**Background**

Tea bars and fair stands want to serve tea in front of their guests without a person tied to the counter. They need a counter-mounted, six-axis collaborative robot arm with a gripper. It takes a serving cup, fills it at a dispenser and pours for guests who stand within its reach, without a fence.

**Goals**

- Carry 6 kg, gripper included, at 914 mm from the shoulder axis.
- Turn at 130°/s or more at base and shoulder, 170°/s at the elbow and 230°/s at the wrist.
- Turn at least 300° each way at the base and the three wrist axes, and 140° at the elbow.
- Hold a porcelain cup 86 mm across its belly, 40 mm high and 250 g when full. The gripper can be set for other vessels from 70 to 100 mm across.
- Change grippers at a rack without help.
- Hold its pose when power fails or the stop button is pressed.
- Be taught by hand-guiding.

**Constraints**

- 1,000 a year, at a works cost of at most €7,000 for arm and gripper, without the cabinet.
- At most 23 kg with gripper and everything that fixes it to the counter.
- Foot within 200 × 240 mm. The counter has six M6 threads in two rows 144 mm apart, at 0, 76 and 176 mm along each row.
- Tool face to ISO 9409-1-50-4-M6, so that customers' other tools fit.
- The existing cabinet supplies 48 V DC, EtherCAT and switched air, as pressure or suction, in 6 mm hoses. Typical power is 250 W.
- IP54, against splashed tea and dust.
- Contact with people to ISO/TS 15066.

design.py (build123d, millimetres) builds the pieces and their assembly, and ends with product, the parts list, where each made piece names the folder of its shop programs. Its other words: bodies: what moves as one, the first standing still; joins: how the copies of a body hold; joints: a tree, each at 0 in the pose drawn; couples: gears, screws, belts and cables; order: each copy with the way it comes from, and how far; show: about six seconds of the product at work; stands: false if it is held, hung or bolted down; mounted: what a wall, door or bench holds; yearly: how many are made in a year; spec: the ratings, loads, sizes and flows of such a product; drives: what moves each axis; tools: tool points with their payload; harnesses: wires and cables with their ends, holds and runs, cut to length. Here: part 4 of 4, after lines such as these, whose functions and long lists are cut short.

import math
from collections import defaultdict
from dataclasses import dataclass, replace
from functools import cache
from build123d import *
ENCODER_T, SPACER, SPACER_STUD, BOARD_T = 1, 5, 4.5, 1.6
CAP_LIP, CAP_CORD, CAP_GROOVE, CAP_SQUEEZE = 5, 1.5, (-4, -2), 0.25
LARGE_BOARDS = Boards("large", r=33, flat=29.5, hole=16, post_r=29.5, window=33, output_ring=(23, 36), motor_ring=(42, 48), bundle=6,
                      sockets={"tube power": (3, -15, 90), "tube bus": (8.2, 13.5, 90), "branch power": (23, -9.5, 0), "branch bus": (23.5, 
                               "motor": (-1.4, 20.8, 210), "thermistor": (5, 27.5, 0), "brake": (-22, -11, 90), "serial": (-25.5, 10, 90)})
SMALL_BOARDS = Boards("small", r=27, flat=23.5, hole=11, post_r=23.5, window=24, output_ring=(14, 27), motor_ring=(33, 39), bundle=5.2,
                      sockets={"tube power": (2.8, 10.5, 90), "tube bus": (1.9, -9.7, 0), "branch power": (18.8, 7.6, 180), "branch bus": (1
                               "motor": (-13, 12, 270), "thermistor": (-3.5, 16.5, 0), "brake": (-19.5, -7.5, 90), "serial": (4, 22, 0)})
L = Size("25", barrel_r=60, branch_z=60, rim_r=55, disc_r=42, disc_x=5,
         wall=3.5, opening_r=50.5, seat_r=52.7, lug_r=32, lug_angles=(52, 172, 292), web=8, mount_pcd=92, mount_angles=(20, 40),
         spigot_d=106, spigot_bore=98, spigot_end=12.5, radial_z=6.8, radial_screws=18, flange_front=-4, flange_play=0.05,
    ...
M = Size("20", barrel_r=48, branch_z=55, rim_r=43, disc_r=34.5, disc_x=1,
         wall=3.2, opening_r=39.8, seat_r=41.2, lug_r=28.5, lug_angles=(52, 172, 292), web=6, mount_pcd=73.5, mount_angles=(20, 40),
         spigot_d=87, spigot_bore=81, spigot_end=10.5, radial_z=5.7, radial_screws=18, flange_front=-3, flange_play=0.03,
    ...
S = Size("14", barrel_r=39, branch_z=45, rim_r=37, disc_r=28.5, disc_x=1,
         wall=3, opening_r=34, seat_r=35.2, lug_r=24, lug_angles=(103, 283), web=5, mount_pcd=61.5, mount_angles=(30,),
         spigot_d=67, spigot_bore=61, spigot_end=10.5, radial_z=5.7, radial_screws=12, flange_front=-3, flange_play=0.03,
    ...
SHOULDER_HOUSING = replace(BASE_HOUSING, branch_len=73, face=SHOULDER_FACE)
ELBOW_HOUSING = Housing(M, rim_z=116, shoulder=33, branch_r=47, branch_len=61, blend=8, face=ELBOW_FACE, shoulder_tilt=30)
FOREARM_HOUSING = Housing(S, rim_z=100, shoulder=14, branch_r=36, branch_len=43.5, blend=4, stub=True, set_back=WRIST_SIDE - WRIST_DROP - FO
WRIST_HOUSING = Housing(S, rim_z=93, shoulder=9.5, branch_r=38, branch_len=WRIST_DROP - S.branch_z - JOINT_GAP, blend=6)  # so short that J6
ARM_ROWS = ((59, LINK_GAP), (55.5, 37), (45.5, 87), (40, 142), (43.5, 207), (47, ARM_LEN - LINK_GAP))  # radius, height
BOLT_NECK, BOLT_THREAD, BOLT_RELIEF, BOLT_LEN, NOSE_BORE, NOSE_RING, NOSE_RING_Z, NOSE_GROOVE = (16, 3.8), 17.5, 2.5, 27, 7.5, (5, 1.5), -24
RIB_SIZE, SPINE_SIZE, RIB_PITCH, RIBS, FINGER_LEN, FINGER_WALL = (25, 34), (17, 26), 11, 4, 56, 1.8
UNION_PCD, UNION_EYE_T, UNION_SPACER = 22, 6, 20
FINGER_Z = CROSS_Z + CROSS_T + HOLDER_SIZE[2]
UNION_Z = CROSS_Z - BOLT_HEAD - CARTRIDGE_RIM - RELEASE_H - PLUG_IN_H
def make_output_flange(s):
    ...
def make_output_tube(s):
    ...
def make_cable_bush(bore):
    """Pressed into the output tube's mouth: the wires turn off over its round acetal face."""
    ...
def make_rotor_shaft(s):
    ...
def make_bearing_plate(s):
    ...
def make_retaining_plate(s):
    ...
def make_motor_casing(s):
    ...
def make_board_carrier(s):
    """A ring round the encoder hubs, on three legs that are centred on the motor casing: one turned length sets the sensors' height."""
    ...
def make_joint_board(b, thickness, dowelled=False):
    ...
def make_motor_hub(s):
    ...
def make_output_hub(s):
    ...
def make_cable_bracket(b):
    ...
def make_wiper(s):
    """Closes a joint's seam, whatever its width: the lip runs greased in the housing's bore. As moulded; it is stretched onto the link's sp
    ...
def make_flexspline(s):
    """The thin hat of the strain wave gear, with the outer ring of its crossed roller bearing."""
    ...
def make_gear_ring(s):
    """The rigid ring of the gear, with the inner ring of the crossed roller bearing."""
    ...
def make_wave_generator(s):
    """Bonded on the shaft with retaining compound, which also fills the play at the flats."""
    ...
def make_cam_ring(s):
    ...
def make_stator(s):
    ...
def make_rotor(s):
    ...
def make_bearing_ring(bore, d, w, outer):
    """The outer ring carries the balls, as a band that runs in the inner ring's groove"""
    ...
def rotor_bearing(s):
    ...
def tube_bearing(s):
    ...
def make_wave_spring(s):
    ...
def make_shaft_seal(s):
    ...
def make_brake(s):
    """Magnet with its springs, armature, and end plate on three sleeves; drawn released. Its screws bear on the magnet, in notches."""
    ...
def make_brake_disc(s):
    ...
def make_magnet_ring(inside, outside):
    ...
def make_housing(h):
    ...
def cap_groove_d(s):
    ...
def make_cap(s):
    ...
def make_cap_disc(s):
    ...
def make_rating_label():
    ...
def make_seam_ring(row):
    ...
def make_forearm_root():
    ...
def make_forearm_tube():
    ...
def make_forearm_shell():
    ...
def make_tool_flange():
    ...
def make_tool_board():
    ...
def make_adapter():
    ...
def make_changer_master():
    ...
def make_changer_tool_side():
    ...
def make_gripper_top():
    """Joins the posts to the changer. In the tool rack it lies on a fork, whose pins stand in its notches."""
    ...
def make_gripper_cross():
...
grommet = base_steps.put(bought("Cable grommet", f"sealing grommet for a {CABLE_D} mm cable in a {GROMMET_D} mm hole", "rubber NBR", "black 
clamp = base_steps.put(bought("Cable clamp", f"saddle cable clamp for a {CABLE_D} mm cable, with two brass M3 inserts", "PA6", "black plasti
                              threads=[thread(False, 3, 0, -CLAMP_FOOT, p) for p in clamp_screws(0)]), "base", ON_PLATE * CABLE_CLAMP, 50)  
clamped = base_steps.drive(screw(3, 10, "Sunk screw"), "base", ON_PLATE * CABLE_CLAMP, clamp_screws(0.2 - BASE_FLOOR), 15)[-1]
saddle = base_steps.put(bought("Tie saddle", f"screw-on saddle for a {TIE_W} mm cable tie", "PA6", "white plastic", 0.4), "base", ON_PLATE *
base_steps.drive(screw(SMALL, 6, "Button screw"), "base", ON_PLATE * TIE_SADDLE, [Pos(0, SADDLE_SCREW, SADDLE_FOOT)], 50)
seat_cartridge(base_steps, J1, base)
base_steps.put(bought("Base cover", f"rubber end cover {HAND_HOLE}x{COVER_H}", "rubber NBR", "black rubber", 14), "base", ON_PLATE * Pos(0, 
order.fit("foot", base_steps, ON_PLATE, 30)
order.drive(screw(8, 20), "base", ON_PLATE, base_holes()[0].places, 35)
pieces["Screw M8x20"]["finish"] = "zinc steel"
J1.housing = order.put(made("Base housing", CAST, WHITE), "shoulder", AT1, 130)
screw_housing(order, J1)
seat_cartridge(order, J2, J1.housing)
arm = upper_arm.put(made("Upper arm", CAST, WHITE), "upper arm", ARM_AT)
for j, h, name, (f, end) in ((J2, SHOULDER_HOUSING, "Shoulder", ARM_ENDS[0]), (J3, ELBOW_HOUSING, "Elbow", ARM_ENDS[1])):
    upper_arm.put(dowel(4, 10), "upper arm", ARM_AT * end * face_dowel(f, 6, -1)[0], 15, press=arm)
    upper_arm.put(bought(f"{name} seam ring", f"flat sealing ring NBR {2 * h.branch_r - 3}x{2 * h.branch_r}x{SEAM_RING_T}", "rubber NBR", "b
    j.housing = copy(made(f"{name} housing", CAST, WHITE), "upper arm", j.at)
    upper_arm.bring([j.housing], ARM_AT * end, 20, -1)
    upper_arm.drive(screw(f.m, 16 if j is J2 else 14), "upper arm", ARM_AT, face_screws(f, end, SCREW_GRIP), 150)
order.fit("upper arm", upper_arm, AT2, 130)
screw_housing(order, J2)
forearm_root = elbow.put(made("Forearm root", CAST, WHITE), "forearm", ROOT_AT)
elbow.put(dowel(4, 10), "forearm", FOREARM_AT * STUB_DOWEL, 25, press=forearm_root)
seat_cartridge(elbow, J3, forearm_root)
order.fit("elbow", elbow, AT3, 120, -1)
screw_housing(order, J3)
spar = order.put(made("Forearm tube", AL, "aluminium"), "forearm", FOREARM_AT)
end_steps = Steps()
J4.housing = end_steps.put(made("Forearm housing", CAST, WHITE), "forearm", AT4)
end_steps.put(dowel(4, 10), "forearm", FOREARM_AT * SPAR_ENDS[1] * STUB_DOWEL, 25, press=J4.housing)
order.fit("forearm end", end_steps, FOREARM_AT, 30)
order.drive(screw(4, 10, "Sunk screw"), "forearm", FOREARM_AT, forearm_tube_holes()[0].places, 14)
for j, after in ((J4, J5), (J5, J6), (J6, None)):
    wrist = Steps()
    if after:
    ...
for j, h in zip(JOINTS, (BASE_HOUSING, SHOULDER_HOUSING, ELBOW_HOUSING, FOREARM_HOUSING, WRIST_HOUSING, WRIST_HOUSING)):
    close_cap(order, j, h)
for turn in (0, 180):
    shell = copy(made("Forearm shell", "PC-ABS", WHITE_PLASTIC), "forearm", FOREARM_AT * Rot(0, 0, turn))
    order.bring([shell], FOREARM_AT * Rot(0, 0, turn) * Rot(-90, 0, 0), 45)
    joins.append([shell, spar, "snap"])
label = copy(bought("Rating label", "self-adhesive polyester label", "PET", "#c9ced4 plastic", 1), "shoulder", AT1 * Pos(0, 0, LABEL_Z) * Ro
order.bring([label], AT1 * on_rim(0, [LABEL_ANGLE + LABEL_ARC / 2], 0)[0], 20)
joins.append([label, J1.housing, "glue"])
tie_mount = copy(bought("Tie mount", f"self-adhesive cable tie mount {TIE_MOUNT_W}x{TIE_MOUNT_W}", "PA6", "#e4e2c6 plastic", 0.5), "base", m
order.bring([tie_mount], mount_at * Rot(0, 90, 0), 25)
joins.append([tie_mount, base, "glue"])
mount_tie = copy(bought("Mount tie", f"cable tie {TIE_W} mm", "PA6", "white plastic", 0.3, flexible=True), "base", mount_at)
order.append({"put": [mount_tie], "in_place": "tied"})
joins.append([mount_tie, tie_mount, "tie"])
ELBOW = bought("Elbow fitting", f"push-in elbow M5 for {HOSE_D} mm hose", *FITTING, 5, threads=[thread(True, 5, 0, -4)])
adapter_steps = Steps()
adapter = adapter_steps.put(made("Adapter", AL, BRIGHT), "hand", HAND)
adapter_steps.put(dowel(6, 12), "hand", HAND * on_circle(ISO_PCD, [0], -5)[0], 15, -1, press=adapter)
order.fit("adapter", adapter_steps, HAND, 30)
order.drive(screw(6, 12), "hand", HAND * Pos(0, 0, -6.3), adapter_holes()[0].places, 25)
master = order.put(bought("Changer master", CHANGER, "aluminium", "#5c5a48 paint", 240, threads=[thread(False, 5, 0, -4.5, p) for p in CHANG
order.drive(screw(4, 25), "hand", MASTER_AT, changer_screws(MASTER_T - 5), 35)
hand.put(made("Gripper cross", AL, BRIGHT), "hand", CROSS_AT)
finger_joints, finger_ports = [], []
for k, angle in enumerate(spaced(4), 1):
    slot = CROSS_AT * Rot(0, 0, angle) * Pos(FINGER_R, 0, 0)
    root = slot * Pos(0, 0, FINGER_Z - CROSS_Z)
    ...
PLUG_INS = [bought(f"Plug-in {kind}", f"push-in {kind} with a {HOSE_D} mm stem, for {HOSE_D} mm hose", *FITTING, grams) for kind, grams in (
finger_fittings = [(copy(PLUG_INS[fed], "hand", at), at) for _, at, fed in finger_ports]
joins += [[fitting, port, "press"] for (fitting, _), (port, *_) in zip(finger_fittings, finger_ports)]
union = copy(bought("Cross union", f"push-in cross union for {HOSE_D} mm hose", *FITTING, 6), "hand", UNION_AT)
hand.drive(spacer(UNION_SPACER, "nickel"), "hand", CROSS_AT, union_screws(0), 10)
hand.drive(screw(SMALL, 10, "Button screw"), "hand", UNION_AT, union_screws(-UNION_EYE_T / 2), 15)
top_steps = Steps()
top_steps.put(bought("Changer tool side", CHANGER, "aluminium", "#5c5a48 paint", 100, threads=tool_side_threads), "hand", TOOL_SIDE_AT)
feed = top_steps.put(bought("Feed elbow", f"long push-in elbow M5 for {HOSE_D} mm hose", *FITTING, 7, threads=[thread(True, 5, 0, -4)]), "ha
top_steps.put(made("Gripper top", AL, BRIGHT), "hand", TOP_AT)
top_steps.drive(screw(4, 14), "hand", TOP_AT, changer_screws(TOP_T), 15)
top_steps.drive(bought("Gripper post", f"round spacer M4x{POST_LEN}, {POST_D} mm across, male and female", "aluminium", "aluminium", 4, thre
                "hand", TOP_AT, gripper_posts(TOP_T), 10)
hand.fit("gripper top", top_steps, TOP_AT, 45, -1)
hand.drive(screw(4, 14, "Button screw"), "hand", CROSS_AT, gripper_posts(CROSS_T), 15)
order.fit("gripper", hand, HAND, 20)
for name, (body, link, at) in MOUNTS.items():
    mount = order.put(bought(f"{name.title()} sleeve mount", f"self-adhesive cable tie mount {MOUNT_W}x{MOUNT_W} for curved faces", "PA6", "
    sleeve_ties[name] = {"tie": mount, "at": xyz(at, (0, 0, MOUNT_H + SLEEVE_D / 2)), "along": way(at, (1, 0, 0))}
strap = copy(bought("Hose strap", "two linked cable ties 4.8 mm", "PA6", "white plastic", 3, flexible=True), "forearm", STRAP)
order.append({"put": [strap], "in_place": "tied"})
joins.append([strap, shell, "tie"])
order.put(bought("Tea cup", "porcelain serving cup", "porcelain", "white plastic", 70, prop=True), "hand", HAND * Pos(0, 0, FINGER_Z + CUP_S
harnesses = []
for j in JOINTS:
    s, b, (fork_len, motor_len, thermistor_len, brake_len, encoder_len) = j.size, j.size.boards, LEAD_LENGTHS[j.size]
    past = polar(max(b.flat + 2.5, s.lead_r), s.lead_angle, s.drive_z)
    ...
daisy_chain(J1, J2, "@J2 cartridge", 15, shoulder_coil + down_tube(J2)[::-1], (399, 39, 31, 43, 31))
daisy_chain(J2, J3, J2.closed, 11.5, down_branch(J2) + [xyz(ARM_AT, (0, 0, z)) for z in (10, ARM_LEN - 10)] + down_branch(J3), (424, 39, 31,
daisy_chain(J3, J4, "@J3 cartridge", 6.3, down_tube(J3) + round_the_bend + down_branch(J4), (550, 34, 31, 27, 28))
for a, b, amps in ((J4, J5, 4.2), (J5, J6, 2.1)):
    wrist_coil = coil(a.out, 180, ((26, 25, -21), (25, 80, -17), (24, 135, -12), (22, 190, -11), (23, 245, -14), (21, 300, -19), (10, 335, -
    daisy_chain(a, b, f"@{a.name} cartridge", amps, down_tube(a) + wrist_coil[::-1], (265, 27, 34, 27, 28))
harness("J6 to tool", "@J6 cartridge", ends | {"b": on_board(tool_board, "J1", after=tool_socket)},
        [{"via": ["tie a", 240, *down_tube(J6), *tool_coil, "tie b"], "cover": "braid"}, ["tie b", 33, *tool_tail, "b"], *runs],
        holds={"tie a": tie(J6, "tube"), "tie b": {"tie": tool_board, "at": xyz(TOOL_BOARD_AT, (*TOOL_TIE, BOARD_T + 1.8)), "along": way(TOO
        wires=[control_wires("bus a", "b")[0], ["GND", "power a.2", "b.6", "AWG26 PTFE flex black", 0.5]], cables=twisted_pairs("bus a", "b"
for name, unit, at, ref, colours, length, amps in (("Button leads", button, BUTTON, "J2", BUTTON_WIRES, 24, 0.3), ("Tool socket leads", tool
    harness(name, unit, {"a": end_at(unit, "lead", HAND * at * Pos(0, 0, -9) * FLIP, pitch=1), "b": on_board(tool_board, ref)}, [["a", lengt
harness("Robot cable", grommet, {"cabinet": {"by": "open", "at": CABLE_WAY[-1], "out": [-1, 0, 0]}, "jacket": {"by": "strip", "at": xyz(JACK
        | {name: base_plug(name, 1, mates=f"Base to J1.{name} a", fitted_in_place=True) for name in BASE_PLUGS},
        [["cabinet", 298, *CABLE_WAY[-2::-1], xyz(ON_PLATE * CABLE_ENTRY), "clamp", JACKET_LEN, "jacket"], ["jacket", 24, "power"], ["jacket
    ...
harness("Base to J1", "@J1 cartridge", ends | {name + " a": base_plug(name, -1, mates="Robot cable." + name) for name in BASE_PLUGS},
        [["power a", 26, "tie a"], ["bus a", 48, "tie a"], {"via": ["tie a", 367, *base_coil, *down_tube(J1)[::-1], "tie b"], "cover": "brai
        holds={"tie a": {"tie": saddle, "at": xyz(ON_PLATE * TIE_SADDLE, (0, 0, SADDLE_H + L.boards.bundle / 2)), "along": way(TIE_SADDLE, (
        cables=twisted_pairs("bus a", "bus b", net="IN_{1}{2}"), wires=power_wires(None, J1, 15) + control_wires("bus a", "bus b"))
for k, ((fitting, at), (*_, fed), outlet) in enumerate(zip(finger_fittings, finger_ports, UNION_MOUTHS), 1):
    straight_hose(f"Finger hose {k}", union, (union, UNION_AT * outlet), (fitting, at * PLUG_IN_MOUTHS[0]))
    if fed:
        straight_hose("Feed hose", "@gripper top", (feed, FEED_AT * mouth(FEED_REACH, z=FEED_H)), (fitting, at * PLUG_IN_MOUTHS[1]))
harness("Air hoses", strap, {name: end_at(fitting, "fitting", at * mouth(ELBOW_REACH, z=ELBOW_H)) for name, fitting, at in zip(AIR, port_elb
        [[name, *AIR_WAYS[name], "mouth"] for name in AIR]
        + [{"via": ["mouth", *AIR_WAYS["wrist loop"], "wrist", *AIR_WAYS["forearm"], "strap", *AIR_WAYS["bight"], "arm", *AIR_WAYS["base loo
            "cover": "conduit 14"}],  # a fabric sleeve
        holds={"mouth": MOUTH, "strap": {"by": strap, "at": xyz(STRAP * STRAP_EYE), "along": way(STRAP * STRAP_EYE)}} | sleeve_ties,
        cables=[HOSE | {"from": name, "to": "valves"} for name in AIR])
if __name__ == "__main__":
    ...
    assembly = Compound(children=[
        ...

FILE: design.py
        *[at * make_seam_ring(ARM_ROWS[0]) for at in places["Shoulder seam ring"]],  # Shoulder seam ring
        *[at * make_housing(SHOULDER_HOUSING) for at in places["Shoulder housing"]],  # Shoulder housing
        *[at * make_screw("ISO4762", 5, 16) for at in places["Screw M5x16"]],  # Screw M5x16
        *[at * make_seam_ring(ARM_ROWS[-1]) for at in places["Elbow seam ring"]],  # Elbow seam ring
        *[at * make_housing(ELBOW_HOUSING) for at in places["Elbow housing"]],  # Elbow housing
        *[at * make_screw("ISO4762", 4, 14) for at in places["Screw M4x14"]],  # Screw M4x14
        *[at * make_forearm_root() for at in places["Forearm root"]],  # Forearm root
        *[at * make_wiper(M) for at in places["Wiper 20"]],  # Wiper 20
        *[at * make_rotor_shaft(M) for at in places["Rotor shaft 20"]],  # Rotor shaft 20
        *[at * make_rotor(M) for at in places["Rotor 20"]],  # Rotor 20
        *[at * make_bearing_ring(*rotor_bearing(M), outer=True) for at in places["Bearing 6805 outer"]],  # Bearing 6805 outer
        *[at * make_bearing_ring(*rotor_bearing(M), outer=False) for at in places["Bearing 6805 inner"]],  # Bearing 6805 inner
        *[at * make_motor_casing(M) for at in places["Motor casing 20"]],  # Motor casing 20
        *[at * make_stator(M) for at in places["Stator 20"]],  # Stator 20
        *[at * make_output_flange(M) for at in places["Output flange 20"]],  # Output flange 20
        *[at * make_shaft_seal(M) for at in places["Shaft seal 20"]],  # Shaft seal 20
        *[at * make_output_tube(M) for at in places["Output tube 20"]],  # Output tube 20
        *[at * make_bearing_plate(M) for at in places["Bearing plate 20"]],  # Bearing plate 20
        *[at * make_retaining_plate(M) for at in places["Retaining plate 20"]],  # Retaining plate 20
        *[at * make_flexspline(M) for at in places["Flexspline 20"]],  # Flexspline 20
        *[at * make_gear_ring(M) for at in places["Gear ring 20"]],  # Gear ring 20
        *[at * make_wave_generator(M) for at in places["Wave generator 20"]],  # Wave generator 20
        *[at * make_cam_ring(M) for at in places["Cam ring 20"]],  # Cam ring 20
        *[at * make_screw("ISO4762", 3, 25) for at in places["Screw M3x25"]],  # Screw M3x25
        *[at * make_screw("ISO4762", 3, 12) for at in places["Screw M3x12"]],  # Screw M3x12
        *[at * make_wave_spring(M) for at in places["Wave spring 20"]],  # Wave spring 20
        *[at * make_brake(M) for at in places["Brake 20"]],  # Brake 20
        *[at * make_brake_disc(M) for at in places["Brake disc 20"]],  # Brake disc 20
        *[at * make_board_carrier(M) for at in places["Board carrier 20"]],  # Board carrier 20
        *[at * make_motor_hub(M) for at in places["Motor hub 20"]],  # Motor hub 20
        *[at * make_magnet_ring(*M.boards.motor_ring) for at in places["Motor magnet ring 20"]],  # Motor magnet ring 20
        *[at * make_output_hub(M) for at in places["Output hub 20"]],  # Output hub 20
        *[at * make_magnet_ring(*M.boards.output_ring) for at in places["Output magnet ring 20"]],  # Output magnet ring 20
        *[at * make_joint_board(LARGE_BOARDS, BOARD_T) for at in places["Drive board elbow"]],  # Drive board elbow
        *[at * make_screw("ISO10642", 3, 8) for at in places["Sunk screw M3x8"]],  # Sunk screw M3x8
        *[at * make_forearm_tube() for at in places["Forearm tube"]],  # Forearm tube
        *[at * make_housing(FOREARM_HOUSING) for at in places["Forearm housing"]],  # Forearm housing
        *[at * make_housing(WRIST_HOUSING) for at in places["Wrist housing"]],  # Wrist housing
        *[at * make_wiper(S) for at in places["Wiper 14"]],  # Wiper 14
        *[at * make_rotor_shaft(S) for at in places["Rotor shaft 14"]],  # Rotor shaft 14
        *[at * make_rotor(S) for at in places["Rotor 14"]],  # Rotor 14
        *[at * make_bearing_ring(*rotor_bearing(S), outer=True) for at in places["Bearing 6803 outer"]],  # Bearing 6803 outer
        *[at * make_bearing_ring(*rotor_bearing(S), outer=False) for at in places["Bearing 6803 inner"]],  # Bearing 6803 inner
        *[at * make_motor_casing(S) for at in places["Motor casing 14"]],  # Motor casing 14
        *[at * make_stator(S) for at in places["Stator 14"]],  # Stator 14
        *[at * make_output_flange(S) for at in places["Output flange 14"]],  # Output flange 14
        *[at * make_shaft_seal(S) for at in places["Shaft seal 14"]],  # Shaft seal 14
        *[at * make_output_tube(S) for at in places["Output tube 14"]],  # Output tube 14
        *[at * make_cable_bush(S.tube_bore) for at in places["Cable bush 10"]],  # Cable bush 10
        *[at * make_bearing_plate(S) for at in places["Bearing plate 14"]],  # Bearing plate 14
        *[at * make_retaining_plate(S) for at in places["Retaining plate 14"]],  # Retaining plate 14
        *[at * make_flexspline(S) for at in places["Flexspline 14"]],  # Flexspline 14
        *[at * make_gear_ring(S) for at in places["Gear ring 14"]],  # Gear ring 14
        *[at * make_wave_generator(S) for at in places["Wave generator 14"]],  # Wave generator 14
        *[at * make_cam_ring(S) for at in places["Cam ring 14"]],  # Cam ring 14
        *[at * make_screw("ISO4762", 3, 20) for at in places["Screw M3x20"]],  # Screw M3x20
        *[at * make_wave_spring(S) for at in places["Wave spring 14"]],  # Wave spring 14
        *[at * make_brake(S) for at in places["Brake 14"]],  # Brake 14
        *[at * make_brake_disc(S) for at in places["Brake disc 14"]],  # Brake disc 14
        *[at * make_screw("ISO7380", 2.5, 10) for at in places["Button screw M2.5x10"]],  # Button screw M2.5x10
        *[at * make_board_carrier(S) for at in places["Board carrier 14"]],  # Board carrier 14
        *[at * make_motor_hub(S) for at in places["Motor hub 14"]],  # Motor hub 14
        *[at * make_magnet_ring(*S.boards.motor_ring) for at in places["Motor magnet ring 14"]],  # Motor magnet ring 14
        *[at * make_bearing_ring(*tube_bearing(S), outer=True) for at in places["Bearing 6701 outer"]],  # Bearing 6701 outer
        *[at * make_bearing_ring(*tube_bearing(S), outer=False) for at in places["Bearing 6701 inner"]],  # Bearing 6701 inner
        *[at * make_output_hub(S) for at in places["Output hub 14"]],  # Output hub 14

        *[at * make_magnet_ring(*S.boards.output_ring) for at in places["Output magnet ring 14"]],  # Output magnet ring 14
        *[at * make_joint_board(SMALL_BOARDS, ENCODER_T, dowelled=True) for at in places["Encoder board small"]],  # Encoder board small
        *[at * make_joint_board(SMALL_BOARDS, BOARD_T) for at in places["Drive board small"]],  # Drive board small
        *[at * make_cable_bracket(SMALL_BOARDS) for at in places["Cable bracket small"]],  # Cable bracket small
        *[at * make_screw("ISO4762", 3, 10) for at in places["Screw M3x10"]],  # Screw M3x10
        *[at * make_tool_flange() for at in places["Tool flange"]],  # Tool flange
        *[at * make_tool_board() for at in places["Tool board"]],  # Tool board
        *[at * make_screw("ISO7380", 2.5, 5) for at in places["Button screw M2.5x5"]],  # Button screw M2.5x5
        *[at * make_guide_button() for at in places["Guide button"]],  # Guide button
        *[at * make_button_face() for at in places["Guide button face"]],  # Guide button face
        *[at * make_panel_part(8, 9, high=4, mouth=7, deep=5) for at in places["Tool socket"]],  # Tool socket
        *[at * make_cap(L) for at in places["Cap 25"]],  # Cap 25
        *[at * make_o_ring(cap_groove_d(L), CAP_CORD) for at in places["Cap seal 25"]],  # Cap seal 25
        *[at * make_cap_disc(L) for at in places["Cap disc 25"]],  # Cap disc 25
        *[at * make_cap(M) for at in places["Cap 20"]],  # Cap 20
        *[at * make_o_ring(cap_groove_d(M), CAP_CORD) for at in places["Cap seal 20"]],  # Cap seal 20
        *[at * make_cap_disc(M) for at in places["Cap disc 20"]],  # Cap disc 20
        *[at * make_cap(S) for at in places["Cap 14"]],  # Cap 14
        *[at * make_o_ring(cap_groove_d(S), CAP_CORD) for at in places["Cap seal 14"]],  # Cap seal 14
        *[at * make_cap_disc(S) for at in places["Cap disc 14"]],  # Cap disc 14
        *[at * make_forearm_shell() for at in places["Forearm shell"]],  # Forearm shell
        *[at * make_rating_label() for at in places["Rating label"]],  # Rating label
        *[at * make_adapter() for at in places["Adapter"]],  # Adapter
        *[at * make_dowel(6, 12) for at in places["Dowel 6x12"]],  # Dowel 6x12
        *[at * make_screw("ISO4762", 6, 12) for at in places["Screw M6x12"]],  # Screw M6x12
        *[at * make_changer_master() for at in places["Changer master"]],  # Changer master
        *[at * make_screw("ISO4762", 4, 25) for at in places["Screw M4x25"]],  # Screw M4x25
        *[at * make_elbow_fitting() for at in places["Elbow fitting"]],  # Elbow fitting
        *[at * make_changer_tool_side() for at in places["Changer tool side"]],  # Changer tool side
        *[at * make_elbow_fitting(FEED_H, FEED_REACH) for at in places["Feed elbow"]],  # Feed elbow
        *[at * make_gripper_top() for at in places["Gripper top"]],  # Gripper top
        *[at * make_cartridge() for at in places["Push-in cartridge"]],  # Push-in cartridge
        *[at * make_release_ring() for at in places["Release ring"]],  # Release ring
        *[at * make_plug_in_fitting(1) for at in places["Plug-in elbow"]],  # Plug-in elbow
        *[at * make_plug_in_fitting(2) for at in places["Plug-in tee"]],  # Plug-in tee
        *[at * make_spacer(UNION_SPACER) for at in places["Spacer 20 mm"]],  # Spacer 20 mm
        *[at * make_cross_union() for at in places["Cross union"]],  # Cross union
        *[at * make_gripper_post() for at in places["Gripper post"]],  # Gripper post
        *[at * make_gripper_cross() for at in places["Gripper cross"]],  # Gripper cross
        *[at * make_screw("ISO7380", 4, 14) for at in places["Button screw M4x14"]],  # Button screw M4x14
        *[at * make_finger_holder() for at in places["Finger holder"]],  # Finger holder
        *[at * make_finger_plug() for at in places["Finger plug"]],  # Finger plug
        *[at * make_hollow_bolt() for at in places["Hollow bolt"]],  # Hollow bolt
        *[at * make_o_ring(*NOSE_RING) for at in places["Bolt seal"]],  # Bolt seal
        *[at * make_finger() for at in places["Finger"]],  # Finger
        *[at * make_sleeve_mount(WRIST_ROWS, WRIST_TIE) for at in places["Wrist sleeve mount"]],  # Wrist sleeve mount
        *[at * make_sleeve_mount(ARM_ROWS, ARM_TIE) for at in places["Arm sleeve mount"]],  # Arm sleeve mount
        *[at * make_hose_strap() for at in places["Hose strap"]],  # Hose strap
        *[at * make_cup() for at in places["Tea cup"]],  # Tea cup
    ])

CHAIN = ["base", "shoulder", "upper arm", "forearm", "wrist 1", "wrist 2", "hand"]
AXES = [way(LINK1), way(LINK2, (-1, 0, 0)), way(LINK3, (-1, 0, 0)), way(LINK4, (-1, 0, 0)), way(LINK5), way(HAND)]
product = {
    "name": "Tea-serving collaborative arm",
    "yearly": 1000,
    "pieces": pieces,
    "bodies": dict(bodies),
    "joins": joins,
    "joints": [{"name": j.name, "type": "hinge", "on": CHAIN[k], "moves": CHAIN[k + 1], "at": xyz(j.at), "axis": AXES[k], "range": j.range} for k, j in enumerate(JOINTS)]
              + [{"name": j.name + " rotor", "type": "hinge", "on": j.motor, "moves": j.name + " rotor", "at": xyz(j.at, (0, 0, j.size.collar_front)),
                  "axis": [v if j.motor == CHAIN[k] else -v for v in AXES[k]]} for k, j in enumerate(JOINTS)]
              + finger_joints,
    "couples": couples,
    "drives": drives,
    "tools": [{"on": tool_flange, "at": xyz(HAND), "payload_kg": 6}],  # the 6 kg include changer and gripper
    "harnesses": harnesses,
    "order": order,
    "show": [{"move": {"J5": 44, "J4": -21}, "seconds": 1},
             {"move": {"J1": 35}, "seconds": 1},
             {"move": {"J1": -75, "J2": 21.5, "J3": -14.3, "J4": -28.4, "J6": -90}, "seconds": 2},
             {"move": {f"finger {k}": -15 for k in range(1, 5)}, "seconds": 0.5},
             {"move": {f"finger {k}": 5 for k in range(1, 5)}, "seconds": 0.5},
             {"move": {"J1": -20, "J2": -12, "J3": 5, "J4": -14, "J6": 0}, "seconds": 1.5},
             {"move": {"J1": 0, "J2": 0, "J3": 0, "J4": -21}, "seconds": 1},
             {"move": {"J5": 0, "J4": 0}, "seconds": 1}],
    "stands": False,
    "mounted": [plate],
    "spec": {"grams": 19500,
             "volts": 48, "watts": 250, "ip": 54, "mates": [[tool_flange, "PCD 50"]],
             "flows": [{"of": "air", "bar": 1, "bore": 2, "in": xyz(at * PLUG_IN_MOUTHS[0], (0, 0, -2)), "out": xyz(at, (0, 0, UNION_Z - FINGER_Z - 3 * RIB_PITCH))} for _, at in finger_fittings]},
}
